**Background**

A maker of all-wheel-drive cars needs a transfer case that bolts behind the gearbox. It always drives the rear axle and sends a controlled share of the torque to the front axle when the stability control asks. We make car drivelines, and will build 150,000 a year.

**Goals**

- Rear drive: direct, with peaks of 1,800 N·m.
- Front drive: any torque up to 900 N·m, same direction and speed as the rear when fully engaged.
- From released to full front torque in 0.3 s.
- If power fails, front torque falls by itself to a fifth or less.
- Propeller shafts turn at up to 5,000 rpm.
- Factory cost no more than €250.

**Constraints**

- Gearbox: seven M10 bolts, six of them on a 198 mm circle; 90 mm spigot; 6 mm locating pin.
- Gearbox shaft and front propeller shaft: ISO 4156 splines, 32 teeth, module 1, 30 degrees.
- Rear coupling: three M12 bolts on a 105 mm circle and a 14 mm centring pin. Its face lies 215 mm behind the gearbox face.
- Front output: low on the left, 190 to 250 mm from the main axis.
- The unit also carries the rear of the drive train on a cross member, through one M12 bolt 81 mm right of the main axis and 134.5 mm below it. Static load is 500 N, and vibration must be isolated.
- Height no more than 370 mm, without the breather.
- Dry mass no more than 21 kg.
- Supply 12 V, no more than 15 A.
- Oil from -40 to 120 °C; road water, salt and dirt outside. Oil must be checked and changed with the unit in the car.
- Our gear-cutting machines reach flank angles of 25 degrees; only the splining machine reaches 30.

The designer's answer:

**Two outputs from one shaft**

The rear drive is direct, so one shaft runs from the gearbox to the rear flange. The front drive needs a sideways step of 190 to 250 mm and a coupling that can slip under control.

Two gears would reverse the front output. Three gears keep the direction, but in the middle of that range the idler is about 110 mm across. At 28 mm wide it weighs 2.1 kg, and it needs its own bearings. I choose an inverted-tooth chain on two 32-tooth sprockets. Twenty-three pitches of 9.525 mm put the shafts 219 mm apart.

The slipping coupling is a wet plate clutch. It could sit on either axis. Oil filled to the lower edge of its plug stands 123 mm below the main axis, which is 24 mm above the front output's axis. A clutch down there would run half drowned and drag. On the main axis the drum's lowest point stays 49.5 mm above the oil, while the lower sprocket dips in and lifts oil for everything else.

**How many plates, and how much force**

I set the clamp force at 7.6 kN. The plates touch between 108 and 134 mm diameter, a mean radius of 60.5 mm. At a friction value of 0.12 each face carries 0.12 × 7,600 × 0.0605 = 55 N·m. Sixteen faces give 883 N·m, which is short of 900. Eighteen give 993 N·m, so the pack has ten friction plates and nine steel plates. The friction plates are 0.8 mm spring steel with 0.4 mm paper linings, splined to the shaft. The steel plates are C45, toothed into the drum.

If the housing took the clamp force, its aluminium walls would have to be stiff enough for 7.6 kN. Instead the end plate rests on a shoulder of the main shaft, and a thrust ring behind the clutch rests on a circlip in the same shaft. The force closes inside the steel.

**Squeezing with a small motor**

A hydraulic piston would need a pump, valves and clean oil passages, which would eat into the €250. I use a 150 W motor, a worm and a ball ramp. Three 12 mm balls roll in grooves with a lead of 13.5 mm a turn. The moving ring needs 7,600 × 0.0135 / 2π = 16.3 N·m, plus about 3 % to overcome the return springs. The worm gear gives 41:1, so the motor needs about 0.4 N·m before friction, and it has 0.8. With friction I estimate up to 0.7, still to be tested.

The ring takes up 1.5 mm of clearance in 40 degrees and reaches full force at about 56. That is 6.4 motor turns, or 1,280 rpm on average over 0.3 s. At an assumed 70 % efficiency the motor's 150 W give about 1,250 rpm at full torque, which it needs only at the end, so the time must be tested. The grooves hold another 1.2 mm of lift for wear.

The worm has two starts and a lead angle of 12.4 degrees. One start would have 6.2 degrees, about the friction angle at a value of 0.1, and might stick with the clutch closed. With two, the squeezed pack drives the worm back when power fails. The price is that the motor must hold its torque for as long as the clutch is closed. Its heating then has still to be calculated.

The coupling face at 215 mm leaves little length. Ordinary ball thrust bearings for a 55 mm hub are 16 mm thick, and two would push the flange 24 mm too far back. Needle thrust bearings with their races take 4 mm each.

The worm stands upright beside the shaft, with the motor hanging in the corner behind the chain case. With the motor on top, the unit would be about 381 mm high.

**Shafts and bearings**

At 1,000 N·m the chain pulls 1,000 / 0.0486 = 20.6 kN. Levers along the main shaft put 17 kN of that on the input bearing. A 45 x 75 x 16 ball bearing has a static rating of about 15 kN, so a roller bearing of the same size goes there. The output shaft shares the pull between two ball bearings, 11 kN at most on one, and a third carries the rear flange. One seat size serves all four, which helps the cost.

Of the sections that carry the rear torque, the main shaft's 36.3 mm waist inside the ramp rings is the thinnest. I size that for 2,000 N·m: 16T/πd³ gives 213 MPa, with 4 mm fillets. Both shafts, the drive sprocket and the worm are 16MnCr5, case hardened. The shafts and sprocket start as forgings.

Our hobs stop at 25 degrees, so the sprockets and the splines inside the case have 25-degree flanks. The sprocket teeth are thinned to keep the chain standard's size over pins. The two ISO 4156 sockets go to the splining machine.

**Oil without a pump**

The chain throws oil up against the wall. A moulded PA6-GF30 gutter catches it, runs past the drum and down between the ramp rings, and pours behind the lip of a sheet cup that spins with the piston. Six passages lead on through the piston to the plates. A second outlet feeds the tail bearing. I estimate 0.3 litres a minute with warm oil, to be tested.

The lip seals are FKM. At 5,000 rpm the 55 mm rear track runs at 14.4 m/s, in oil at up to 120 °C. Sheet slingers keep dirt off both output seals.

**Making the pieces at 150,000 a year**

The mass limit asks for aluminium housings, and the volume pays for die casting them in A380. They have mostly 4 mm walls, draft, and one flat joint with eight M8 bolts, two dowels and a bead of silicone. Ribs carry the input bearing's load into the wall, one of them in line with the chain's pull. Seats, faces, threads and most holes are machined.

The end plate, piston, thrust ring and both ramp rings are sintered, hardened and ground, which keeps their shapes to a few levels along one axis. The ramp grooves are milled. The drum is drawn from 2.5 mm S355 with its teeth formed in the wall, then laser welded to the sprocket. Clutch plates are blanked. The chain pads are moulded nylon. Bearings, seals, chain, circlips, bolts and motor are bought.

The mount is an eye in the front casting with a bonded rubber bush. Its two rubber legs rise from the core, so the drive train's weight compresses them.

**Building it up**

1. The front housing takes the mount bush, pins, magnet, the input bearing and the front one of the output's two, then the main shaft.
2. Both sprockets go in together with the chain around them, then the pads.
3. The clutch stacks up from behind: end plate, plates, piston with springs and oil cup, thrust bearing, moving ring, balls, gutter, fixed ring, second thrust bearing, thrust ring. A graded shim sets the clearance, and the circlip closes the stack.
4. The rear housing slides on. The tail bearing and its seal follow, then the worm from below, then the motor.
5. The rear flange, front seals, slingers, plug and breather finish it.

**Check against the brief**

- Front torque 900 N·m: to be tested; the clutch carries 993 N·m at a friction value of 0.12, but the chain is unproven.
- Rear torque 1,800 N·m: to be tested; the shaft's waist sees 192 MPa of shear, and the sharper spline root behind it needs a fatigue sum.
- Same direction and speed: met, 32:32 teeth.
- Engagement in 0.3 s: to be tested, after working out the motor's run-up.
- Release without power: to be tested; I estimate a tenth of the torque stays.
- 5,000 rpm: to be tested, above all the chain.
- Supply: met at the motor's rated input of 150 W, 12.5 A against 15 A; starting current to be tested, and capped by the control module.
- Gearbox, propeller shaft and cross-member interfaces: met in nominal size, with M10 holes on 198 mm, 90 mm spigot, 6 mm pin, 32-tooth sockets, M12 holes on 105 mm, 14 mm pin, mount bolt at 81 and 134.5 mm, and the coupling face at 215 mm.
- Front output distance: met, 219 mm within 190 to 250.
- Height: met, 334 mm against 370.
- Mass: not shown yet; I expect 19 kg against 21, and the pieces must be weighed.
- Mount load and isolation: to be tested.
- Oil temperature and sealing: to be tested, above all the FKM seals at -40 °C. Common FKM stiffens near -20 °C, so a low-temperature grade is needed. Against salt, the bare steel rear flange needs a coating.
- Oil service in the car: checked and filled through one plug, but old oil must be sucked out because there is no drain. A trial must show that enough comes out, or a drain be added.
- Flank angles: met, at most 25 degrees, and 30 only in the two splined sockets.
- Cost: not costed; every piece must be priced against €250. One bearing size, sintered pieces, the drawn drum and the missing pump serve it.

Three weak spots remain. The chain is heavily loaded for its 28.6 mm width, and its supplier must prove it, or it must grow wider. The balls press hard on their grooves, an estimated 1,950 MPa; the sintered rings must be proven for that, or forged. The plates' oil depends on the chain's speed and the oil level, so the flow needed at low speed must be settled first.

design.py (build123d, millimetres) builds the pieces and their assembly, and ends with product, the parts list, where each made piece names the folder of its shop programs. Its other words: bodies: what moves as one, the first standing still; joins: how the copies of a body hold; joints: a tree, each at 0 in the pose drawn; stops: copies that meet at the end of a range; couples: gears, screws, belts and cables; followers: pushed along until they touch; springs: their two ends; order: each copy with the way it comes from, and how far; show: about six seconds of the product at work; stands: false if it is held, hung or bolted down; mounted: what a wall, door or bench holds; part_of: the larger machine; in_place: wound, tied or threaded where it sits; yearly: how many are made in a year; spec: the ratings, loads, sizes and flows of such a product; lead: screwed in along its way. Part 1 of 2:

FILE: design.py
"""Active transfer case: a through shaft to the rear axle, and a ball-ramp clutch and chain to the front axle."""
from functools import cache
from math import acos, asin, atan2, copysign, cos, degrees, pi, radians, sin, tan

from build123d import *


# Places are (x, z) from the main axis; stations are y, behind the gearbox face. Round pieces are built along their own z.
HEIGHT = 226  # main axis over the lowest boss
CUT, PRIVATE = Mode.SUBTRACT, Mode.PRIVATE
COARSE = {5: 0.8, 6: 1, 8: 1.25, 10: 1.5, 12: 1.75}  # thread pitches
UP = (Align.CENTER, Align.CENTER, Align.MIN)


def polar(r, angle):
    return r * cos(radians(angle)), r * sin(radians(angle))


# Chain drive
PITCH, SPROCKET_TEETH, RUN_LINKS = 9.525, 32, 23  # 3/8 inch inverted-tooth chain
CENTRES, SLOPE = RUN_LINKS * PITCH, -42
OUT = polar(CENTRES, SLOPE)
SPROCKET_OD, LINK_FLANK = 97, 30  # ASME B29.2 size SC3
SPROCKET_M, SPROCKET_THIN = 3, 0.3  # an involute, thinned to that standard's 100.2 over pins of 5.953
SPROCKET_Y, SPROCKET_W, LINK_TOE = 31, 28.1, 5.3
CHAIN_W, CHAIN_BACK, GUIDE_T, GUIDE_R = 28.6, 53.2, 1.5, 45  # the side guide links straddle the teeth
TEETH_END = SPROCKET_Y + SPROCKET_W

# Both housings. An outline is a belt round circles (x, z, r); a negative r is a hollow corner.
WALL, DRAFT, RIM = 4, 2, 6.5
FACE, JOINT, RIM_Y, SHOULDER = 24, 60, 52, 14
EYE, EYE_D, EYE_WALL, EYE_Y = (-81, -138), 84, 3.5, 14
BOWL = [(50, 32, 32.5), (0, 0, 83)]
CASE = [*BOWL, (*EYE, -47), (-4, -172, 26), (*OUT, 69), (79, -69, 80), (97, 29, -14)]
BOLTS = [(-31, 87.5), (102, 22), (185, -61), (238.5, -143), (112, -217), (-8, -204), (-60.5, -86.5), (-92, -11)]
BOLT_BOSS, BOLT_SEAT, BOLT_THREAD = 18, 74, 18
DOWELS, DOWEL_D, DOWEL_L, PIN_FIT = [(237, -166), (-72, -63)], 8, 16, 0.03
PRY_PADS = [[(222, -112), (239, -112), (243, -130), (222, -130)], [(205, -170), (244, -170), (238, -216), (205, -216)]]
MAGNET, MAGNET_D, MAGNET_T, MAGNET_PLAY = (52, -196.5), 12, 3, 0.3

# Gearbox face: six M10 holes on a circle, a seventh on an arm, and a pin
HOLE_R, EAR_T = 99, 8.5
EAR_BACK = Plane((0, EAR_T, 50), z_dir=(0, 1, tan(radians(1))))  # drafted for a slide from above
SHORT_HOLES, LONG_HOLE = [polar(HOLE_R, a) for a in (53.5, 126.5, 174.5)], polar(HOLE_R, 199)
TAPPED = [polar(HOLE_R, 239.5), polar(HOLE_R, -7), (129, -92)]
TAPPED_DEPTH, PIN, PIN_D, PIN_L, PIN_OUT = 18, (-56, 68), 6, 14, 6
HEAD_ROOM = 22  # for the long bolt's head and ISO 7089 washer, on the joint face
FLANGE = [(0, 0, 86), (-88, 26, -5), (*SHORT_HOLES[2], 9), (-124, -16, -22), (*LONG_HOLE, 9.5), (-84, -48, -6), (*TAPPED[0], 9),
          (-50, -101, -6), (-11, -106, 28.5), (0, -116, 20), (29, -134, -10), (103, -115, 9), (118, -108, -6), (*TAPPED[2], 10),
          (140, -72, -11), (111, -62, 13), (111.3, -26, -8), (*TAPPED[1], 9.5), (107, 2, -6), (88, 7, 11), (92, 27, -8)]
RECESS = [(-44, 60.5, 5), (0, 0, 79), (-61, -18, 16), (-88, -72, -38), (-44, -69, 5), (*TAPPED[0], -8.7), (-11, -106, 25), (0, -115, 15), (28, -130, -11),
          (98, -113, 6), (112, -103, -6), (116, -75, 6), (*TAPPED[1], -10), (87, 6, 5), (88, 23, -9), (0, 0, 79), (44, 61.5, 4), (32, 66, -8), (-30, 66, -8)]
BROW = [(*SHORT_HOLES[0], 9.5), (49, 95, -6), (29, 104, 4), (-19, 104, 4), (-50, 95, -6), (*SHORT_HOLES[1], 9.5), (-70, 66, -6), (-57, 52, 6), (56, 52, 6), (70, 65, -7)]
HOOD = [(-36, 61), (35.5, 61), (46, 85), (30, 105), (-20, 105), (-46, 86)]
HOOD_BACK = [(4, 108), (36, 76)]  # its sloping back, as (y, z)
FLANGE_POCKETS = [([(-99, -1), (-96, -24), (-81.5, -27), (-84, 4)], 5.5), ([(-97.5, -4.5), (-95, -23), (-82.8, -25.8), (-85.5, -4.5)], 33),
                  ([(-84, -32), (-58, -78), (-51.5, -75.5), (-56, -55), (-72, -33), (-78, -26.5)], FACE)]
PAD_HOLLOWS = [[(-76, 0), (-60, 0), (-60, 19), (-73.5, 21)], [(70, -120), (103, -120), (103, -113), (70, -113)]]
BOSS_HOLLOWS = [((119, -94.5), 5, 6), ((123.7, -82.7), 5, 6), ((96, -2), 5, 8), ((96.7, -22), 5, 8)]  # place, diameter, floor
JOINT_HOLLOWS = [(MAGNET, 9, 33), ((234, -121), 8, 51), ((-30.5, 70.5), 16, 42), ((101, 6), 14, 42), ((-82, -36), 5, 35), ((-85.3, -25.5), 4.4, 35.5),
                 *[(place, 6.4, 41) for place in DOWELS]]
SQUARE_SHOULDERS = [([(-90, -8), (-46, -8), (-46, 90), (-90, 90)], -WALL), ([(70, 0), (96, 0), (96, 12), (76, 30), (70, 30)], -WALL),
                    ([(-90, -3), (-90, -139), (-15, -139), (-55, -3)], 0)]
SPIGOT_D, SPIGOT_Y, RIB, RIB_Y, FIN_Y = 90, -9, 3, 3, 14
BOSS_RIBS = 12  # round the input bearing, one of them in line with the chain's pull
RECESS_RIBS = [((-79, 8), (-40, -18)), ((-11, -43), (72, -119)), ((33, 30), (90, -14)), ((-27, -128), (14, -52)), ((38, -20), (70, 38)), ((33, -121), (91, -17)),
               ((-44, -87), (-21, -40)), ((-70, -32), (-44, 12)), ((-58, -48), (-38, -20))]  # turned a little to meet their walls squarely
RIB_FILLS = [((-45.5, 7), (-46, 4.5)), ((45.3, -3.5), (46.2, -0.5))]  # where two ribs graze the spigot
FIN_X, FIN_PITCH, FINS, FIN_TIP = 14, 13, 8, -203
SUMP_RIBS = [((14, -183), (130, -183)), ((42, -168), (86, -141)), ((86, -141), (132, -169)), ((-52, -171), (-18, -169)),
             ((-18, -169), (14, -162)), ((14, -162), (80, -130)), ((-18, -169), (14, -181))]
RIB_POST = (-47.5, -169.5)  # where a rib meets the eye at a sharp angle
END_FIN_Z, END_FIN_PITCH, END_FINS = -150, 9.5, 5
BRACKET = [(-100, -34), (-125.5, -72), (-136, -160), (-118, -174), (-70, -160), (-56, -88), (-72, -34)]
BRACKET_POCKETS = [[(-100.5, -41), (-80, -41), (-100, -81), (-122, -75)], [(-78, -44), (-58, -88.5), (-97, -81)], [(-123, -78.5), (-103, -84), (-119, -110), (-126.6, -109)]]
BRACKET_SLOTS = [[(-127.7, -116), (-121.5, -116), (-125.5, -131), (-125.8, -143), (-124, -153), (-132.6, -155)], [(-131, -159.5), (-122, -159.5), (-113, -171), (-118.5, -170.5)],
                 [(-100, -84.5), (-80, -88.5), (-80, -92.3), (-95, -94), (-108, -100.3)], [(-77, -88), (-66, -90.3), (-66, -95.3), (-77, -92.8)]]
GUSSET, GUSSET_POCKET = [(-62, -92), (-42, -92), (-19, -125), (-19, -143), (-38, -143)], [(-62.5, -93.6), (-51.2, -94.7), (-48.2, -107.5)]
CORED = [((-98, -19.5), (-89.5, -19.7), 36.5), ((-100.6, -6), (-100.4, -7.5), 36.5)]  # slots in the joint face: ends and floor
DRAINS, DRAIN_D = [(-107, -66), (-85, -74)], 6.6  # in the floors of the bracket's pockets
PAD_AT, PAD_SPAN, PAD_OFF, PAD_Y, PAD_T, POST_D = 118, 34, 59.2, 38, 2.2, 7  # chain pads, along and off the line of centres
LEDGE_OFF = 56.5  # the ledge under the upper pad stands back from the slack strand

# Seats for 6009 and NUP1009 bearings (45 x 75 x 16) and lip seals (shaft, bore, width)
SHAFT_D, BEARING_D, BEARING_W, ABUT_D = 45, 75, 16, 68
SEAT_D, LAND_D, CUP_SEAT = BEARING_D - 0.03, SHAFT_D + 0.01, 11.97  # N7 and k5 for these bearings, R7 for the worm's HK0808
FLOAT_D = BEARING_D + 0.02  # H7: the outer rings in the rear housing slide in, and float
MAIN_BEARING, OUT_BEARINGS, OUT_FLOAT, TAIL_FLOAT = 11, (14, 63), 0.3, 0.5
TRACK_UNDER, LEAD_IN = 0.2, 1.2  # a seal track lies under the seat that is pressed on over it; bores start with a 30 degree chamfer
INPUT_SEAL, FRONT_SEAL, REAR_SEAL, WORM_SEAL = (SHAFT_D - TRACK_UNDER, 85, 7), (42, 62, 7), (55, 80, 8), (10 - TRACK_UNDER, 26, 7)
INPUT_SEAL_Y, NOSE_Y, OUT_BOSS_Y, OUT_BOSS_D = -2, 3, 11, 90

# Rear housing
COVER_Y, BOWL_Y, NECK_Y, TAIL_Y, NECK_R = 72, 136, 161, 186, 53
REAR_BOWL, SLOT_Y = [*BOWL, (62, -42, 26), (64, -2, 23)], 142
BLIND_BOSS, BLIND_BOSS_Y, BOSS_D = (126, -32), 115, 33
PLUG, PLUG_Y, PLUG_D = (-8, -112), 84, 22  # DIN 908 M22 x 1.5; oil is filled to its lower edge, and sucked out through it
VENT, VENT_DEPTH = (73, 107.5, 55), 14
HOSE = [(0, 0), (0, 16), (-4, 28), (-28, 47), (-33, 63)]

# Splines: module, teeth, outside diameter
PRESSURE = 25  # flank angle of the sprockets and of the splines inside the case, 30 on a splining machine
SPLINE_PLAY, CREST_PLAY, CREST_FIT = 0.08, 0.4, 0.02  # the rear flange is centred on the spline's ground crests
CLUTCH_SPLINE, REAR_SPLINE = (1.25, 36, 47.5), (0.9, 43, 40)
SOCKET_SPLINE, SOCKET_BORE, SOCKET_FLANK = (1, 32, 33.5), 31.1, 30  # ISO 4156 INT 32z x 1m x 30P

# Clutch, front to rear
DRUM_Y, DRUM_END, DRUM_T, DRUM_R, DRUM_HOLE, DRUM_HOLE_R = 62, 106, 2.5, 71, 10, 56
DRUM_TEETH, FLUTE_AT, FLUTE_R, FLUTE_PLAY, WELD_D, WELD_GAP = 30, 72.5, 4.5, 0.4, 82, 0.1
OIL_HOLE, SPROCKET_OIL_Y, DRUM_OIL = 2.5, 60.5, [(6 + 36 * k, 79 + 5 * (k % 5)) for k in range(10)]  # angle and station
JOURNAL_D, JOURNAL_END, NEEDLE_D = 50, 58.5, 58  # HK5025 needle bearing
THRUST_BORE, THRUST_D, THRUST_T, RACE_T, HUB_D = 55.4, 77.8, 4, 1, 55.2  # needle thrust bearings, and what centres them
SPROCKET_BORE, WASHER_Y, WASHER_BORE, PACK_Y, PRESS_D = NEEDLE_D - 0.03, 64.7, 55, 75, 132
PLATES, PLATE_D, CORE_T, LINING_T, STEEL_T, STEEL_ID = 10, 134, 0.8, 0.4, 1.4, 108
LINING_ID, OIL_GROOVES, OIL_GROOVE_W, OIL_GROOVE_R = 102, 12, 1.5, 53  # the grooves start inside the steel plates' bore
WINDOW_D, PLATE_PLAY, SLIDE_PLAY, CARRIER_D, KEY_R, KEY_D = 22, 0.2, 0.12, 100, 45, 7
FRICTION_T = CORE_T + 2 * LINING_T
PLATE_STEP, STROKE = FRICTION_T + STEEL_T, 1.5  # the plates lie together, with all the clearance at the piston
PISTON_Y, PISTON_T, PISTON_BACK_D, PISTON_HUB_L = PACK_Y + PLATES * PLATE_STEP - STEEL_T + STROKE, 8, 120, 5
CATCHER_T, CATCHER_L, CATCHER_LIP = 0.8, 11.6, 48
SPRING_R, SPRING_D, SPRING_WIRE, SPRING_FREE, CARRIER_T = 39, 10, 1.4, 42, 2
SPRING_L = PISTON_Y - PACK_Y
RAMP_Y, RAMP_T, RAMP_D, RAMP_BORE, RAMP_GAP = PISTON_Y + PISTON_T + THRUST_T, 8, 90, 58, 6.5  # the bores clear all that spins
BALL_D, BALL_R, RAMP_LEAD, RAMP_ARC = 12, 36, 13.5, 44  # the grooves lift by the stroke, 0.6 of squeeze and 1.2 for wear
GROOVE_R = 6.15  # wider than the balls, which so run clear of the grooves' edges
BALL_Y = RAMP_Y + RAMP_T + RAMP_GAP / 2
FIXED_Y, ARM_W, ARM_R, ARM_PLAY = BALL_Y + RAMP_GAP / 2, 13.6, 62, 0.42
RING_PADS, RING_SEAT = (75, 195, 315), RAMP_D + 0.15  # the housing centres the fixed ring, and the balls the moving one
BACKING_Y, BACKING_D, BACKING_T, SHIM_T = FIXED_Y + RAMP_T + THRUST_T, 82, 9.2, 3
CLIP_Y, CLIP_T, SUPPORT_T = BACKING_Y + BACKING_T + SHIM_T, 1.75, 2.5  # a washer backs the tail bearing while the flange is pressed in
REAR_BEARING = CLIP_Y + CLIP_T + SUPPORT_T
APPLY = 360 * STROKE / RAMP_LEAD

# Oil gutter: a trough from over the chain past the drum, and a leg down between the ramp rings, with a nozzle and a tube
TROUGH = [(36, 56, 59.3), (62, 60.2, 63.8), (106, 64, 67.4), (124, 54.5, 59.5), (129, 54, 58.4)]  # its keel: station, inner and outer x
KEEL_Z, KEEL_FALL, TROUGH_LEAN, GUTTER_T = 49.2, 7, 39, 1.1
GUTTER_TOP, RIM_FALL, GUTTER_KNEE, LEG_FALL = 59, 4, 50, 31
LEG_X, LEG_Y, LEG_Z = (6.2, 59), (RAMP_Y + RAMP_T + 0.6, FIXED_Y - 0.6), 2.4
NOZZLE_R, NOZZLE_ARC, NOZZLE_Y = (18.9, 23.3), (31, 67), 120  # it reaches in behind the oil catcher's lip
TUBE_R, TUBE_AT, TUBE_D, TUBE_BORE, TUBE_END = 45.5, 34, 6.4, 3.6, 158.5  # through the fixed ring to the tail bearing
TUBE, DRIP_RIB = polar(TUBE_R, TUBE_AT), (53.5, 60.5)
PEG, PEG_D, PEG_HOLE, PEG_BOSS, PEG_FLOOR = (56, 53.4), 3.2, 3.5, 35.5, 30.5  # in the front housing
STUD_R, STUD_AT, STUD_HOLE, STUD_DEPTH = 33, 57, 3.4, 4  # a stud in the fixed ring keeps the nozzle clear of what spins
STUD = polar(STUD_R, STUD_AT)

# Actuator; heights are from the main axis. With two starts the worm doesn't lock itself, so the clutch falls open without power.
WORM_M, WORM_STARTS, WORM_D, WORM_L, WORM_PLAY, SECTOR_TEETH, SECTOR_GAPS = 1.5, 2, 14, 30, 0.15, 82, 26
HELIX = degrees(asin(WORM_STARTS * WORM_M / WORM_D))
SECTOR_M = WORM_M / cos(radians(HELIX))
SECTOR_D, WORM_LEAD = SECTOR_M * SECTOR_TEETH, WORM_STARTS * pi * SECTOR_M
SECTOR_TWIST = degrees(2 * tan(radians(HELIX)) / SECTOR_D)  # degrees a mm of face
SECTOR_FROM, SECTOR_TO = -360 * (SECTOR_GAPS - 3.5) / SECTOR_TEETH, 360 * 2.5 / SECTOR_TEETH
WORM_RATIO = SECTOR_TEETH / WORM_STARTS * (1 + SECTOR_TWIST * RAMP_LEAD / 360)
WORM_X, WORM_Y = round((SECTOR_D + WORM_D) / 2, 1), RAMP_Y + RAMP_T / 2 - STROKE
WORM_TOP, WORM_BEARING, WORM_SEAL_Z, WORM_END, MOTOR_Z = 23, -63, -73, -77, -80
MOTOR_SCREWS, MOTOR_H, DRIVE_HEX = [WORM_X - 23, WORM_X + 23], 68, 5
BOWL_HOLLOWS = [((WORM_X - 1, WORM_TOP + 7), 9, WORM_Y + 10), ((MOTOR_SCREWS[0] + 1, -65.5), 6, WORM_Y + 7)]  # behind the bosses

# Shafts and flange, as (diameter, station)
FLANGE_Y, FLANGE_SEAT, FLANGE_FACE, FLANGE_T = REAR_BEARING + 0.5, 204, 215, 16
FLANGE_PCD, FLANGE_THREAD, FLANGE_RECESS = 105, 12, (20, 2.5)  # flexible coupling: three M12 bolts, whose sleeves sit in recesses
FLANGE_SHIM_T, END_D, SLINGER_SEAT = 3.5, 35, REAR_SEAL[0] + 2 * TRACK_UNDER
NECK_D, NECK_FILLET, WAIST_D, WAIST_FILLET = 41, 1.5, 36.3, 4  # run-outs for the hob
MAIN_OUTSIDE = [(43.4, -3.5), (INPUT_SEAL[0], -2), (INPUT_SEAL[0], 5.5), (LAND_D, 6.5), (LAND_D, SPROCKET_Y), (JOURNAL_D, SPROCKET_Y), (JOURNAL_D, JOURNAL_END),
                (NECK_D, JOURNAL_END), (NECK_D, 72), (CLUTCH_SPLINE[2], 72), (CLUTCH_SPLINE[2], 113), (WAIST_D, 119), (WAIST_D, 135.5), (REAR_SPLINE[2], 141),
                (REAR_SPLINE[2], 199), (END_D, 199), (END_D, 213), (14, 213), (14, 240), (12, 242)]
MAIN_GROOVES = [(42.5, MAIN_BEARING - 1.85, 1.85), (37.5, CLIP_Y - 0.1, 1.85), (33, FLANGE_SEAT + FLANGE_SHIM_T, 1.6)]  # DIN 471: diameter, station, width
MAIN_SOCKET = (38, -3.5, 22, 46)  # mouth diameter, mouth, and the spline's two ends
OUT_OUTSIDE = [(39, -29), (FRONT_SEAL[0], -26), (FRONT_SEAL[0], 12), (LAND_D, 13), (LAND_D, SPROCKET_Y - 1), (54, SPROCKET_Y - 1), (54, SPROCKET_Y),
               (SPROCKET_OD, SPROCKET_Y), (SPROCKET_OD, TEETH_END), (54, TEETH_END), (54, OUT_BEARINGS[1]), (LAND_D, OUT_BEARINGS[1]), (LAND_D, 78), (43, 79)]
OUT_GROOVES = [(40, -23, 2)]
OUT_SOCKET = (34.5, -29, -26, 14)
SOCKET_RELIEF = 3
SPROCKET_OUTSIDE = [(SPROCKET_OD, SPROCKET_Y + 0.1), (SPROCKET_OD, TEETH_END), (WELD_D + 1.2, TEETH_END), (WELD_D + 1.2, DRUM_Y), (WELD_D, DRUM_Y), (WELD_D, WASHER_Y - 0.1)]
FLANGE_HUB = [(43.4, FLANGE_Y), (LAND_D, FLANGE_Y + 2), (LAND_D, REAR_BEARING + BEARING_W), (REAR_SEAL[0] - 1.6, REAR_BEARING + BEARING_W),
              (REAR_SEAL[0], REAR_BEARING + BEARING_W + 2), (REAR_SEAL[0], TAIL_Y + 1), (SLINGER_SEAT, TAIL_Y + 2.5), (SLINGER_SEAT, 196.5), (62, FLANGE_FACE - FLANGE_T)]
FLANGE_BORE = [(50, FLANGE_FACE), (50, FLANGE_SEAT), (END_D + 7.2, FLANGE_SEAT), (END_D + 6, FLANGE_SEAT - 1),  # a lead-in for the O-ring
               (END_D + 6, FLANGE_SEAT - 4), (37.8, FLANGE_SEAT - 4), (37.8, FLANGE_Y)]
WORM_ROOT = WORM_D - 2.5 * WORM_M
WORM_OUTSIDE = [(9, WORM_END), (WORM_SEAL[0], WORM_END + 1.5), (WORM_SEAL[0], WORM_BEARING - 3.5), (10, WORM_BEARING - 2.5), (10, WORM_BEARING + 8),
                (14, WORM_BEARING + 8), (14, WORM_BEARING + 12), (10, WORM_BEARING + 12),
                (10, -WORM_L / 2), (WORM_D + 2 * WORM_M, -WORM_L / 2), (WORM_D + 2 * WORM_M, WORM_L / 2), (10, WORM_L / 2), (10, WORM_TOP - 4),
                (8, WORM_TOP - 3), (8, WORM_TOP + 7.5), (7, WORM_TOP + 8.5)]
WORM_GROOVES = [(9.6, WORM_BEARING - 1.1, 1.1)]
SLINGER_T, SLINGER_Y, SLINGER_FIT = 1, -11, 0.1  # the last draw sizes the collar to 0.03
FRONT_SLINGER = (FRONT_SEAL[0] - SLINGER_FIT, 73, 11, 20.5)  # bore, outside, depth of the cone and of the skirt
REAR_SLINGER = (SLINGER_SEAT - SLINGER_FIT, 95, 7, 15)
PISTON_HUB = HUB_D - 2 * CATCHER_T + SLINGER_FIT

# Mount bush, from the middle of the eye
BUSH_Y, BUSH_L, SLEEVE_T, CORE_L, CORE_UP, CORE_THREAD = 17, 40, 2, 60, 3.5, 25
SLEEVE = [(EYE_D - 0.8, -BUSH_Y - BUSH_L), (EYE_D + 0.08, 1.5 - BUSH_Y - BUSH_L), (EYE_D + 0.08, -BUSH_Y)]  # knurled, to hold in the hot eye
CORE = [(-24, -7.5), (-6, -7.5), (-6, -20), (6, -20), (6, -7.5), (24, -7.5), (24, -1.5), (3, 14), (-3, 14), (-24, -1.5)]
CORE_WINDOWS = [[(9, -4), (21, -4), (9, 5.5)], [(-9, -4), (-9, 5.5), (-21, -4)], [(-3, -16), (3, -16), (3, -11), (-3, -11)]]
HALF_VOID = [(15, -28), (20, -32), (33, -15), (36, 4), (30, 21), (26, 3), (26, -6), (8, -6), (8, -18.5)]
VOIDS = [[(0, 20), (9, 37), (-9, 37)], HALF_VOID + [(-x, z) for x, z in reversed(HALF_VOID)]]

def belt(circles, grow=0):
    """The face inside a belt that runs anticlockwise round circles (x, z, r)."""
    circles = [(Vector(x, z), r + grow) for x, z, r in circles]
    ways = [degrees(atan2((b - a).Y, (b - a).X) - acos((ra - rb) / (b - a).length)) for (a, ra), (b, rb) in zip(circles, circles[1:] + circles[:1])]
    with BuildSketch() as flat:
        with BuildLine():
            arcs = []
            for k, (centre, r) in enumerate(circles):
                turn = (ways[k] - ways[k - 1]) % 360 - 360 * (r < 0)
                arcs.append(ThreePointArc(*[centre + polar(r, ways[k - 1] + turn * t) for t in (0, 0.5, 1)]))
            for a, b in zip(arcs, arcs[1:] + arcs[:1]):
                Line(a @ 1, b @ 0)
        make_face()
    return flat.face()


def rounded(corners, r):
    with BuildSketch() as flat:
        Polygon(*corners, align=None)
        fillet(flat.vertices(), r)
    return flat.face()


def disc(place, d):
    return Face(Wire.make_circle(d / 2)).moved(Location(place))


def bar(a, b, width=RIB):
    return belt([(*a, width / 2), (*b, width / 2)])


def along(s, off):
    """A place s along the line of centres and off above it."""
    return tuple(Vector(s, off).rotate(Axis.Z, SLOPE))[:2]


def drawn(face, y0, y1, draft=DRAFT, edge=0):
    """An outline extruded from station y0 to y1; it narrows by the draft, and its far edge is rounded."""
    with BuildPart() as body:
        extrude(Plane.XZ.offset(-y0) * (face if face.normal_at().Z > 0 else -face), abs(y1 - y0), dir=(0, y1 - y0, 0), taper=draft)
        if edge:
            fillet(body.faces().sort_by(Axis.Y)[-1 if y1 > y0 else 0].edges(), edge)
    return body.part


def revolved(profile):
    """A closed profile of (diameter, height), revolved about z."""
    with BuildPart() as body:
        with BuildSketch(Plane.XZ):
            Polygon(*[(d / 2, h) for d, h in profile], align=None)
        revolve(axis=Axis.Z)
    return body.part


def turned(profile, place=Location(), mode=Mode.ADD):
    add(place * revolved(profile), mode=mode)


def solid(profile):
    return [(0, profile[0][1]), *profile, (0, profile[-1][1])]


def band(inner, outer, h0, h1):
    return [(inner, h0), (outer, h0), (outer, h1), (inner, h1)]


def steps(*rows):
    """The profile of a stepped bore from rows of (diameter, from, to)."""
    return solid([p for d, a, b in rows for p in ((d, a), (d, b))])


def drilled(d, start, depth):
    """A blind hole with its drill point; a negative depth runs backward."""
    return [(0, start), (d, start), (d, start + depth), (0, start + depth + copysign(0.182 * d, depth))]


def tapped(d, start, depth):
    """A blind thread, with its core hole three pitches deeper."""
    more = copysign(3 * COARSE[d], depth)
    return [(0, start), (d, start), (d, start + depth), *drilled(d - COARSE[d], start + depth, more)[1:]]


def lead_in(d, mouth, depth=LEAD_IN):
    """The chamfer at a bore's mouth; a negative depth runs backward."""
    return solid([(d + 2 * abs(depth) * tan(radians(30)), mouth), (d, mouth + depth)])


def rearward(place=(0, 0), y=0):
    return Location((place[0], y, place[1]), (-90, 0, 0))


def flank(m, z, d, pressure, thin):
    """Half the angle that an involute tooth spans at diameter d."""
    involute = lambda a: tan(a) - a
    a = radians(pressure)
    return degrees((pi / 2 - thin / m) / z + involute(a) - involute(acos(min(1, m * z * cos(a) / d))))


def spline_outline(m, z, diameters, pressure, play):
    sides = [(d, -1) for d in diameters] + [(d, 1) for d in reversed(diameters)]
    corners = [polar(d / 2, 360 * k / z + side * flank(m, z, d, pressure, -play)) for k in range(z) for d, side in sides]
    return [(round(x, 2), round(y, 2)) for x, y in corners]


def spline_points(m, z, od, play=0, crest=CREST_PLAY):
    """A splined shaft's section; with play, the hole that takes it."""
    return spline_outline(m, z, (m * (z - 1), od + crest) if play else (m * (z - 2.5), od), PRESSURE, play)


def socket_points():
    m, z, major = SOCKET_SPLINE
    return spline_outline(m, z, (SOCKET_BORE, m * z, major), SOCKET_FLANK, SPLINE_PLAY)


def tooth_gaps(m, z, root, top, pressure, thin, count=None):
    """The gaps between involute teeth, round below the base circle; a tooth stands on the x axis."""
    foot = max(root, m * z * cos(radians(pressure)))
    left = [Vector(polar(d / 2, flank(m, z, d, pressure, thin) - 180 / z)) for d in (foot, (foot + top) / 2, top)]
    right = [Vector(p.X, -p.Y) for p in left]
    gap = Face(Wire([Edge.make_three_point_arc(*left), Edge.make_line(left[2], right[2]), Edge.make_three_point_arc(*right), Edge.make_three_point_arc(left[0], (root / 2, 0), right[0])]))
    return [gap.rotate(Axis.Z, 360 * (k + 0.5) / z) for k in range(count or z)]


def prism(faces, h0, h1, mode=Mode.ADD):
    return extrude([Pos(0, 0, h0) * f for f in faces], h1 - h0, dir=(0, 0, 1), mode=mode)


def polygon(points):
    return Face(Wire.make_polygon(points))


# ---- Housings: the castings first, then the seats and holes that are cut in them

def joint_rim(y, boss_y, boss_edge):
    """The rim, which a bead of silicone seals, with its bolt and dowel bosses, from the joint to station y."""
    height, (x, z) = boss_y - JOINT, DOWELS[0]
    return [drawn(belt(CASE, RIM), JOINT, y, edge=RIM - 0.1), *[drawn(disc(place, BOLT_BOSS), JOINT, boss_y, edge=boss_edge) for place in BOLTS],
            *[drawn(disc(place, 14), JOINT, JOINT + 0.9 * height, edge=4) for place in DOWELS], drawn(bar((x, z), (x - 12, z), 6), JOINT, JOINT + 0.8 * height, 1)]


def boss_foot(x, z):
    """The top two bosses stand on feet."""
    return belt([(x, z, BOLT_BOSS / 2), (x, z - 22, BOLT_BOSS / 2 + 0.8)])


def hood_back(offset):
    (y0, z0), (y1, z1) = HOOD_BACK
    return Plane((0, y0, z0), z_dir=(0, z0 - z1, y1 - y0)).offset(offset)


def swelling(r, half):
    """The blister in the wall above the front output."""
    with BuildPart() as body:
        with BuildSketch(Plane.XZ):
            with BuildLine():
                ThreePointArc((0, -half), (r, 0), (0, half))
                Line((0, half), (0, -half))
            make_face()
        revolve(axis=Axis.Z)
    x, z = polar(1, -50)
    return Plane((174, FACE + WALL, -97), x_dir=(0, 1, 0), z_dir=(x, 0, z)) * body.part


def beside_chain(s0, s1, off0, off1, r):
    return rounded([along(s0, off0), along(s1, off0), along(s1, off1), along(s0, off1)], r)


def front_oil_way():
    """Oil from the wall runs through this notch into the input bearing."""
    return drawn(bar((0, 35), (0, 44), 10), SPROCKET_Y, FACE)


def skirt_hollow():
    """Ribs across it take the chain's pull from the input bearing's boss into the wall."""
    floor, deep = FACE + WALL, 13.5
    with BuildPart() as hollow:
        turned([(83.2, floor), (84.2, deep), (86.5, deep), (101, floor)], rearward())
        add([drawn(bar(polar(38, a), polar(54, a), WALL), floor, deep, -DRAFT) for a in range(SLOPE, SLOPE + 360, 360 // BOSS_RIBS)], mode=CUT)
    return hollow.part


@cache
def front_room():
    posts = [(s, side) for s in (PAD_AT - PAD_SPAN / 2, PAD_AT + PAD_SPAN / 2) for side in (1, -1)]
    floor = FACE + WALL
    with BuildPart() as room:
        add([drawn(belt(CASE, -WALL), JOINT, floor, edge=SHOULDER - WALL), swelling(10.5, 32)])
        # Behind the flange's wall the shoulder is square, and the wall stands back.
        add([drawn(belt(CASE, grow) & polygon(corners), JOINT, floor, DRAFT if grow else 1.1) for corners, grow in SQUARE_SHOULDERS])
        add([drawn(disc((0, 0), BEARING_D + 7.6), SPROCKET_Y - 1, FACE, -DRAFT), drawn(disc(MAGNET, MAGNET_D + 6), JOINT, FACE, -1),
             drawn(disc(OUT, BEARING_D + 9), SPROCKET_Y - 1, OUT_BOSS_Y, -DRAFT), drawn(beside_chain(88, 148, LEDGE_OFF, 90, 8), PAD_Y, FACE, -DRAFT)], mode=CUT)
        add([drawn(disc(along(s, side * PAD_OFF), POST_D + 1.5), PAD_Y, FACE, -DRAFT) for s, side in posts], mode=CUT)
        add([drawn(disc(along(s, side * PAD_OFF), POST_D), PAD_Y, JOINT, 1) for s, side in posts], mode=CUT)
        add([drawn(bar(PEG, (60, 61), 7), PEG_BOSS, FACE + 3, -DRAFT), drawn(bar(DRIP_RIB, (DRIP_RIB[0], 68)), JOINT, FACE + 3, -1.2)], mode=CUT)
        # Hollows keep the wall even behind the spigot's skirt, the raised pads and the bosses.
        add(skirt_hollow())
        add([drawn(rounded(corners, 2), JOINT, 17 + WALL, 1) for corners in PAD_HOLLOWS])
        add([drawn(disc(place, d), start, y) for start, rows in ((floor + 1, BOSS_HOLLOWS), (JOINT, JOINT_HOLLOWS)) for place, d, y in rows])
        add(front_oil_way())
    return room.part


@cache
def front_casting():
    shell = drawn(belt(CASE), JOINT, FACE, edge=SHOULDER)
    with BuildPart() as bolt_room:
        add(drawn(polygon([(-120, -1), (0, -1), (66, 40), (78, 100), (-120, 100)]), 0, JOINT, 0))
        add(drawn(disc((0, 0), 165), 0, JOINT, -1), mode=CUT)
        split(bisect_by=EAR_BACK)
    flange = drawn(belt(FLANGE), 0, JOINT, -1) - bolt_room.part
    with BuildPart() as recess:
        add(drawn(belt(RECESS), 0, FACE, edge=2))
        add([drawn(disc((0, 0), SPIGOT_D + 2), 13, FACE, -35), drawn(rounded([(-80, -4), (-56, -4), (-56, 22), (-80, 26)], 6), FACE, 17, 12, 3),
             drawn(rounded([(66, -125), (106, -125), (106, -109), (66, -109)], 5), FACE, 17, 10, 2),
             drawn(bar(along(60, -52), along(150, -52), 12), FACE, 21, 20, 2), drawn(disc((-4, -104), 34), FACE, 21.5, 25, 2)], mode=CUT)
        add([drawn(bar(a, b), RIB_Y, FACE, -1.5) for a, b in RECESS_RIBS + RIB_FILLS], mode=CUT)
    with BuildPart() as brow:
        add(drawn(belt(BROW), 0, EAR_T + 1, -DRAFT))
        split(bisect_by=EAR_BACK, keep=Keep.BOTTOM)
        add(drawn(rounded([(-47.7, 56), (47.7, 56), (46.8, 88), (29, 106), (-19, 106), (-46.8, 88)], 2), 6, FACE + SHOULDER, 0))
        split(bisect_by=hood_back(0), keep=Keep.BOTTOM)
    with BuildPart() as hood:
        add(drawn(rounded(HOOD, 3), 0, FACE + 8))
        split(bisect_by=hood_back(-3), keep=Keep.BOTTOM)
        add(shell, mode=CUT)
    with BuildPart() as end_fins:
        add([drawn(bar((190, z), (240, z)), 19, JOINT, -1) for z in (END_FIN_Z - k * END_FIN_PITCH for k in range(END_FINS))])
        add(drawn(disc(OUT, 141), JOINT, 18, edge=9), mode=Mode.INTERSECT)
    with BuildPart() as lug:
        with BuildSketch(Plane.XY.offset(-4)):
            with Locations((87, 33)):
                RectangleRounded(27, 8.5, 3)
        extrude(amount=51, taper=1.2)
        fillet(lug.faces().sort_by(Axis.Z)[-1].edges(), 1)
    with BuildPart() as bracket:
        add(drawn(rounded(BRACKET, 5), EYE_Y + 1, JOINT, -1))
        add(drawn(rounded(GUSSET, 2), FACE, JOINT, -1))
        add([drawn(rounded(corners, 1.5), EYE_Y + 1, JOINT - WALL, 1.3) for corners in BRACKET_POCKETS], mode=CUT)
        add(drawn(rounded(GUSSET_POCKET, 1.5), EYE_Y + 1, RIM_Y, 1.2), mode=CUT)
        add([drawn(disc(EYE, EYE_D + 2 * EYE_WALL), EYE_Y, JOINT, -1.2), drawn(bar((-64, -179), (-14, -191)), FACE + 2, JOINT, -1)])
    with BuildPart() as fins:
        add([drawn(bar((x, -122), (x, FIN_TIP)), FIN_Y, JOINT - 4, -1) for x in range(FIN_X, FIN_X + FINS * FIN_PITCH, FIN_PITCH)])
        add([*[drawn(bar(a, b), FIN_Y, JOINT, -1) for a, b in SUMP_RIBS], drawn(disc(RIB_POST, 6), FIN_Y, JOINT, -1)])
    with BuildPart() as housing:
        add([shell, *joint_rim(RIM_Y, 35, 6), swelling(14.5, 38)])
        add([drawn(boss_foot(*place), JOINT, 35, edge=6) for place in BOLTS[:2]])
        add([drawn(rounded(PRY_PADS[0], 3), JOINT, 47, edge=1.5), drawn(rounded(PRY_PADS[1], 8), JOINT, 53, edge=1.5),
             drawn(belt([(65, 60, 3.5), (65, 50, 4.5)]), JOINT, 26, 1, 2.5), end_fins.part, lug.part])
        add([drawn(disc(OUT, OUT_BOSS_D), FACE + WALL, OUT_BOSS_Y, 4, 3), drawn(disc(OUT, FRONT_SEAL[1] + 6), OUT_BOSS_Y, NOSE_Y),
             drawn(bar((137.5, -77), (183, -114), 4), 12, FACE + WALL, -4)])
        add([flange, brow.part])
        add(bracket.part)
        add(fins.part)
        add([recess.part, hood.part, drawn(beside_chain(92, 144, 58, 70, 4), FACE - 1, PAD_Y - WALL, 8, 2),
             *[drawn(rounded(corners, 2), 0, floor) for corners, floor in FLANGE_POCKETS]], mode=CUT)
        add([*[drawn(rounded(corners, 1), a, b, 1.5) for corners in BRACKET_SLOTS for a, b in ((EYE_Y, 35), (JOINT, 35 + WALL))],
             *[drawn(bar(a, b, 5), JOINT, floor) for a, b, floor in CORED], drawn(bar((-79.8, -32.3), (-77.3, -37.3), 4), FACE - 1, 31.5)], mode=CUT)
        add(drawn(disc((0, 0), SPIGOT_D + 0.6), SPIGOT_Y, FACE, -1.2))
        add(front_room(), mode=CUT)
    return housing.part


CLIP_GROOVE = (78, MAIN_BEARING - 2.65, MAIN_BEARING)  # DIN 472; bores are rows of (diameter, from, to)
INPUT_BORE = [(INPUT_SEAL[1], SPIGOT_Y, INPUT_SEAL_Y + INPUT_SEAL[2]), (SEAT_D, INPUT_SEAL_Y + INPUT_SEAL[2], MAIN_BEARING + BEARING_W), (ABUT_D, MAIN_BEARING + BEARING_W, SPROCKET_Y)]
OUTPUT_BORE = [(FRONT_SEAL[1], NOSE_Y, OUT_BEARINGS[0] - 1), (ABUT_D, OUT_BEARINGS[0] - 1, OUT_BEARINGS[0]), (SEAT_D, OUT_BEARINGS[0], SPROCKET_Y)]
FRONT_MOUTHS = [*[((0, 0), d, y, LEAD_IN) for d, y, _ in INPUT_BORE[:2]], (OUT, FRONT_SEAL[1], NOSE_Y, LEAD_IN)]  # place, diameter, station, depth
INNER_MOUTHS = [(OUT, SEAT_D, SPROCKET_Y - 1, -LEAD_IN)]


def holes(*rows):
    """Cuts rows of (profile, places) along y."""
    add([rearward(place) * revolved(profile) for profile, places in rows for place in places], mode=CUT)


def make_front_housing():
    with BuildPart() as housing:
        add(front_casting())
        holes((steps(*INPUT_BORE), [(0, 0)]), (steps(CLIP_GROOVE), [(0, 0)]), (band(SPIGOT_D, SPIGOT_D + 4, SPIGOT_Y, 2), [(0, 0)]),
              (steps(*OUTPUT_BORE), [OUT]), (steps((EYE_D, EYE_Y, JOINT)), [EYE]), (solid([(DRAIN_D, JOINT - WALL), (DRAIN_D + 0.4, JOINT)]), DRAINS),
              (steps((11, 0, EAR_T + 1)), SHORT_HOLES), (steps((11, 0, JOINT)), [LONG_HOLE]), (tapped(10, 0, TAPPED_DEPTH), TAPPED),
              (drilled(PIN_D - PIN_FIT, 0, PIN_L - PIN_OUT + 1), [PIN]), (tapped(8, JOINT, -BOLT_THREAD), BOLTS), (drilled(DOWEL_D - PIN_FIT, JOINT, -DOWEL_L / 2 - 1), DOWELS),
              (steps((MAGNET_D + MAGNET_PLAY, JOINT - MAGNET_T - MAGNET_PLAY, JOINT)), [MAGNET]), (steps((PEG_HOLE, PEG_FLOOR, JOINT)), [PEG]))
        holes(*[(lead_in(d, y, depth), [place]) for place, d, y, depth in FRONT_MOUTHS + INNER_MOUTHS])
    return housing.part


def arm_slot(grow):
    """Where the fixed ramp ring's arm lies."""
    x, z = ARM_W / 2 + ARM_PLAY + grow, -ARM_R - 2 - grow
    return rounded([(-x, z), (x, z), (x, -30), (-x, -30)], 2 + grow)


def tail_oil_way(grow=0):
    """Room for the gutter's tube; its lower side leads the oil down to the tail bearing."""
    return drawn(bar(polar(32, TUBE_AT), TUBE, 14 + 2 * grow), BOWL_Y - WALL - 1, REAR_BEARING + 1 + grow, edge=2 + grow / 2)


def radial_rib(angle, r, side0, side1):
    """From radius r out into the wall."""
    return rounded([(r, side0), (r + 28, side0), (r + 28, side1), (r, side1)], 2).rotate(Axis.Z, angle)


def about_worm(half, top):
    return rounded([(WORM_X - half, MOTOR_Z - 6), (WORM_X + half, MOTOR_Z - 6), (WORM_X + half, top), (WORM_X - half, top)], 3)


def worm_boss():
    return Pos(WORM_X, WORM_Y) * revolved([(0, MOTOR_Z - 1), (34, MOTOR_Z - 0.4), (34, -55), (30, -52.5), (0, -52)])


def motor_seat(grow):
    left, right, low = MOTOR_SCREWS[0] - 1, MOTOR_SCREWS[1] + 1, MOTOR_Z + 5.4
    return belt([(left, low, 7), (right, low, 7), (right, low + 7, 7), (WORM_X + 10, -54, 7), (left, -57, 7)], grow)

@cache
def rear_room():
    with BuildPart() as room:
        add([drawn(belt(CASE, -WALL), JOINT, COVER_Y - WALL, edge=2), drawn(belt(REAR_BOWL, -WALL), JOINT, BOWL_Y - WALL, 1.5, 6),
             drawn(disc((0, 0), 2 * (NECK_R - WALL)), BOWL_Y - WALL, NECK_Y - WALL, edge=2), drawn(arm_slot(0), BOWL_Y - WALL, SLOT_Y, 1.1),
             drawn(disc(BLIND_BOSS, BOSS_D - 6), JOINT, BLIND_BOSS_Y - WALL, edge=2), drawn(motor_seat(-WALL), JOINT, WORM_Y - 6), tail_oil_way()])
        # three pads for the fixed ramp ring, and the sector's stop with the clutch open
        add([*[drawn(radial_rib(a, RAMP_D / 2 - 0.2, -5, 5), BOWL_Y - WALL, NECK_Y, -1.2) for a in RING_PADS],
             drawn(radial_rib(-SECTOR_FROM, 54, -0.15, 5.5), BOWL_Y - WALL + 1, RAMP_Y + 2, edge=1.5)], mode=CUT)
        add([drawn(rounded([(WORM_X - 9, WORM_TOP - 1), (95, WORM_TOP - 1), (95, WORM_TOP + 14.5), (WORM_X - 9, WORM_TOP + 14.5)], 4), WORM_Y - 9.5, BOWL_Y, -DRAFT),
             worm_boss(), drawn(about_worm(17.1, -51.5), WORM_Y - 1, BOWL_Y, -1), drawn(about_worm(28.5, -60), WORM_Y - 7, BOWL_Y, -DRAFT),
             drawn(disc(OUT, BEARING_D + 10), OUT_BEARINGS[1] + 1, COVER_Y, -DRAFT)], mode=CUT)
        add([drawn(disc((0, 0), 2 * (DRUM_R + DRUM_T) + 6), JOINT, DRUM_END + 2, 1.5), drawn(disc((0, 0), PRESS_D + 5), DRUM_END, PISTON_Y + PISTON_T - 1)])
    return room.part


@cache
def rear_casting():
    foot = COVER_Y - 6
    with BuildPart() as housing:
        add([drawn(belt(CASE), JOINT, COVER_Y, edge=5), drawn(belt(REAR_BOWL), JOINT, BOWL_Y, 1.5, 10), *joint_rim(JOINT + 7, BOLT_SEAT, 0)])
        add([*[drawn(rounded(corners, r), JOINT, JOINT + 6, edge=1.5) for corners, r in zip(PRY_PADS, (3, 8))],
             *[drawn(bar((x, z), (x - copysign(4, x), z - 18), 5), JOINT, foot + 5, 1) for x, z in BOLTS[:2]], drawn(rounded([(78, 34), (106, 34), (106, 52), (78, 50)], 4), JOINT, JOINT + 9, edge=1.5)])
        add([drawn(disc(BLIND_BOSS, BOSS_D + 2), foot, BLIND_BOSS_Y, 1.5, 3), drawn(disc((122, -5), 9.5), foot, BLIND_BOSS_Y + 2, 1.5, 2), drawn(bar((75, -5), (120, -5), 5), foot, 106, 1.5, 1),
             drawn(rounded([(60, 42), (80, 42), (80, VENT[2] + 2), (60, VENT[2] + 2)], 3), JOINT + 2, VENT[1] + 12, 1.5, 1), drawn(disc((57, 61), 12), foot, 122, 1.5, 3)])
        add([drawn(boss_foot(*place), JOINT, JOINT + WALL) for place in BOLTS[:2]])
        # neck, tail, motor seat, plug and bearing bosses and ribs
        add([drawn(disc((0, 0), 2 * NECK_R), BOWL_Y - 1, NECK_Y, edge=5), drawn(disc((0, 0), REAR_SEAL[1] + 10), NECK_Y - 1, TAIL_Y),
             drawn(arm_slot(WALL), BOWL_Y - 1, SLOT_Y + WALL, edge=2), drawn(motor_seat(0), foot, WORM_Y + 7, 1, 3),
             worm_boss(), tail_oil_way(WALL), drawn(disc(PLUG, BOSS_D), PLUG_Y, foot, -1.5),
             drawn(disc(OUT, BEARING_D + 11), foot, OUT_BEARINGS[1] + BEARING_W + 6, edge=3),
             *[drawn(bar(polar(50, a), polar(68, a), 4), BOWL_Y - 2, BOWL_Y + 9, edge=1) for a in (150, 210)],
             *[drawn(bar(along(125, off), along(CENTRES - 30, off), 4), COVER_Y - 1, COVER_Y + 8, edge=1) for off in (-25, 25)]])
        add([rear_room(), drawn(disc(LONG_HOLE, HEAD_ROOM), JOINT, COVER_Y, -DRAFT), *[drawn(disc(place, d), BOWL_Y, y) for place, d, y in BOWL_HOLLOWS]], mode=CUT)
    return housing.part


TAIL_BORE = [(ABUT_D, NECK_Y - WALL - 1, REAR_BEARING - TAIL_FLOAT), (FLOAT_D, REAR_BEARING - TAIL_FLOAT, TAIL_Y - REAR_SEAL[2]), (REAR_SEAL[1], TAIL_Y - REAR_SEAL[2], TAIL_Y)]
BLIND_END = OUT_BEARINGS[1] + BEARING_W + OUT_FLOAT
BLIND_BORE = [(FLOAT_D, JOINT, BLIND_END), (ABUT_D, BLIND_END, BLIND_END + 1.7)]
WORM_BORE = [(WORM_SEAL[1] - 0.005, MOTOR_Z, WORM_BEARING + 8), (21, WORM_BEARING + 8, -48)]  # K7
BOLT_HOLE = [(9.9, JOINT), (8.7, BOLT_SEAT)]  # left as cast
WORM_GROOVE = (27.2, WORM_BEARING - 1.3, WORM_BEARING)  # DIN 472
RING_BORE, CUP_DEPTH = (RING_SEAT, BOWL_Y - WALL, FIXED_Y + RAMP_T + 1), 13.5
TAIL_MOUTHS = [((0, 0), d, y, -LEAD_IN) for d, _, y in TAIL_BORE[1:]]
COVER_MOUTHS = [(OUT, FLOAT_D, OUT_BEARINGS[1] + 1, LEAD_IN), ((0, 0), *RING_BORE[:2], 2)]


def make_rear_housing():
    with BuildPart() as housing:
        add(rear_casting())
        holes((steps(*TAIL_BORE), [(0, 0)]), (steps(*BLIND_BORE), [OUT]), (steps((PLUG_D, PLUG_Y - 17, PLUG_Y)), [PLUG]),
              (solid(BOLT_HOLE), BOLTS), (drilled(DOWEL_D + 0.05, JOINT, DOWEL_L / 2 + 1), DOWELS), (steps(RING_BORE), [(0, 0)]))
        holes(*[(lead_in(d, y, depth), [place]) for place, d, y, depth in TAIL_MOUTHS + COVER_MOUTHS])
        with Locations((WORM_X, WORM_Y, MOTOR_Z)):  # the motor's face
            Box(70, 62, 4, align=(Align.CENTER, Align.CENTER, Align.MAX), mode=CUT)
        add([*[Pos(WORM_X, WORM_Y) * revolved(profile) for profile in (steps(*WORM_BORE), lead_in(*WORM_BORE[0][:2]), steps(WORM_GROOVE), drilled(CUP_SEAT, WORM_TOP - 4, CUP_DEPTH))],
             *[Pos(x, WORM_Y) * revolved(tapped(6, MOTOR_Z, 14)) for x in MOTOR_SCREWS],
             Pos(*VENT) * revolved(steps((5 - COARSE[5], -VENT_DEPTH, -7), (5, -7, 0), (10, 0, 4)))], mode=CUT)
    return housing.part


# ---- Shafts

def grooves(rows, outside):
    for d, y, width in rows:
        turned(band(d, outside, y, y + width), mode=CUT)


def cut_spline(spline, y0, y1):
    prism([disc((0, 0), spline[2] + 1) - polygon(spline_points(*spline))], y0, y1, CUT)


def spline_hole(spline, y0, y1, play=SPLINE_PLAY, crest=CREST_PLAY):
    prism([polygon(spline_points(*spline, play, crest))], y0, y1, CUT)


def cut_chain_teeth():
    thin = (SPROCKET_M * (SPROCKET_TEETH + 2) - SPROCKET_OD) * tan(radians(PRESSURE)) + SPROCKET_THIN
    prism(tooth_gaps(SPROCKET_M, SPROCKET_TEETH, SPROCKET_OD - 4.5 * SPROCKET_M, SPROCKET_OD + 0.4, PRESSURE, thin), SPROCKET_Y, TEETH_END, CUT)


def socket(mouth_d, mouth, start, end):
    """The splined socket for a gearbox or propeller shaft, with chip room behind it."""
    turned(solid([(mouth_d + 1, mouth), (mouth_d, mouth + 0.5), (mouth_d, start - 2), (SOCKET_BORE, start), (SOCKET_BORE, end), (35, end), (35, end + SOCKET_RELIEF)]), mode=CUT)
    prism([polygon(socket_points())], start - 2, end, CUT)


def make_main_shaft():
    with BuildPart() as shaft:
        turned(solid(MAIN_OUTSIDE))
        for d, r in ((NECK_D, NECK_FILLET), (WAIST_D, WAIST_FILLET)):
            fillet(shaft.edges().filter_by(GeomType.CIRCLE).filter_by(lambda e: abs(2 * e.radius - d) < 0.01), r)
        grooves(MAIN_GROOVES, JOURNAL_D)
        cut_spline(CLUTCH_SPLINE, 70, 120)
        cut_spline(REAR_SPLINE, 134, 200)
        socket(*MAIN_SOCKET)
    return shaft.part


def make_output_shaft():
    with BuildPart() as shaft:
        turned(solid(OUT_OUTSIDE))
        grooves(OUT_GROOVES, SHAFT_D)
        cut_chain_teeth()
        socket(*OUT_SOCKET)
    return shaft.part


def flange_arms(grow=0):
    return belt([c for k in range(3) for c in ((*polar(FLANGE_PCD / 2, 120 * k), 13.5), (*polar(78, 120 * k + 60), -44))], grow)


def make_rear_flange():
    with BuildPart() as flange:
        extrude(Pos(0, 0, FLANGE_FACE) * flange_arms(), FLANGE_T, dir=(0, 0, -1), taper=5)
        turned(solid(FLANGE_HUB))
        turned(solid(FLANGE_BORE), mode=CUT)
        spline_hole(REAR_SPLINE, FLANGE_Y, FLANGE_SEAT, crest=CREST_FIT)
        with Locations((0, 0, FLANGE_FACE)), PolarLocations(FLANGE_PCD / 2, 3):
            CounterBoreHole(FLANGE_THREAD / 2, FLANGE_RECESS[0] / 2, FLANGE_RECESS[1])
    return flange.part


def make_worm():
    tip = pi * SECTOR_M / 4 - 1.25 * WORM_M * tan(radians(20)) + WORM_PLAY / 2
    mouth, top = tip + 2.5 * WORM_M * tan(radians(20)), WORM_ROOT / 2 + 2.5 * WORM_M
    with BuildPart(mode=PRIVATE) as turn:
        with BuildSketch(Plane.XZ):
            Polygon((WORM_ROOT / 2, -tip), (top, -mouth), (top, mouth), (WORM_ROOT / 2, tip), align=None)
        sweep(path=Edge.make_helix(WORM_LEAD, WORM_LEAD, WORM_D / 2), is_frenet=True)
    with BuildPart() as worm:
        turned(solid(WORM_OUTSIDE))
        grooves(WORM_GROOVES, WORM_D)
        for k in range(-5, 4):
            add(Pos(0, 0, k * WORM_LEAD / WORM_STARTS) * turn.part, mode=CUT)
        turned(drilled(DRIVE_HEX + 0.1, WORM_END, 10), mode=CUT)
        with BuildSketch(Plane.XY.offset(WORM_END)):
            RegularPolygon(DRIVE_HEX / 2 + 0.05, 6, major_radius=False)
        extrude(amount=7, mode=CUT)
    return worm.part



def make_drive_sprocket():
    with BuildPart() as sprocket:
        turned(solid(SPROCKET_OUTSIDE))
        cut_chain_teeth()
        Hole(SPROCKET_BORE / 2)
        with Locations((0, 0, SPROCKET_OIL_Y)), PolarLocations(WELD_D / 2, 3):  # they let the chain's oil through the needles
            Cylinder(OIL_HOLE / 2, WELD_D - JOURNAL_D, rotation=(0, 90, 0), mode=CUT)
    return sprocket.part


def drum_cup(inset, end):
    """The drum's outside, or with its thickness as inset, its inside; the flutes are the teeth for the steel plates."""
    with BuildPart() as cup:
        with Locations((0, 0, DRUM_Y + inset)):
            Cylinder(DRUM_R + DRUM_T - inset, end - DRUM_Y - inset, align=UP)
        fillet(cup.edges().group_by(Axis.Z)[0], 3 * DRUM_T - inset)
        with BuildSketch():
            with PolarLocations(FLUTE_AT + 2, DRUM_TEETH):
                SlotCenterToCenter(4, 2 * (FLUTE_R - DRUM_T + inset))
        extrude(amount=end, mode=CUT)
    return cup.part


def make_clutch_drum():
    with BuildPart() as drum:
        add(drum_cup(0, DRUM_END))
        add(drum_cup(DRUM_T, DRUM_END + 1), mode=CUT)
        Hole((WELD_D + WELD_GAP) / 2)
        with PolarLocations(DRUM_HOLE_R, 10):
            Hole(DRUM_HOLE / 2)
        with Locations([Location((*polar(DRUM_R, a), y), a) for a, y in DRUM_OIL]):
            Cylinder(OIL_HOLE / 2, 4 * DRUM_T, rotation=(0, 90, 0), mode=CUT)
    return drum.part


def make_end_plate(stock=0):
    step = WASHER_Y + 1.1
    with BuildPart() as plate:
        turned(solid([(WASHER_BORE - 0.3, JOURNAL_END), (WASHER_BORE - 0.3, step), (78, step), (79, 67), (PRESS_D, 67), (PRESS_D, PACK_Y + stock)]))
        spline_hole(CLUTCH_SPLINE, JOURNAL_END, PACK_Y + 1, SLIDE_PLAY)
    return plate.part


def make_friction_plate():
    with BuildPart() as plate:
        with BuildSketch():
            Circle(PLATE_D / 2)
            Polygon(*spline_points(*CLUTCH_SPLINE, PLATE_PLAY), align=None, mode=CUT)
            with PolarLocations(SPRING_R, 6):
                Circle(WINDOW_D / 2, mode=CUT)
        extrude(amount=CORE_T)
    return plate.part


def make_lining():
    """Pads between oil grooves, which hang together at the bore."""
    with BuildPart() as lining:
        with BuildSketch():
            Circle(PLATE_D / 2)
            Circle(LINING_ID / 2, mode=CUT)
            with PolarLocations(PLATE_D / 2, OIL_GROOVES):
                SlotOverall(PLATE_D - 2 * OIL_GROOVE_R, OIL_GROOVE_W, mode=CUT)
        extrude(amount=LINING_T)
    return lining.part


def make_steel_plate():
    with BuildPart() as plate:
        with BuildSketch() as flat:
            Circle(DRUM_R - FLUTE_PLAY)
            with PolarLocations(FLUTE_AT, DRUM_TEETH):
                Circle(FLUTE_R + FLUTE_PLAY, mode=CUT)
            fillet(flat.vertices(), 0.8)
            Circle(STEEL_ID / 2, mode=CUT)
        extrude(amount=STEEL_T)
    return plate.part
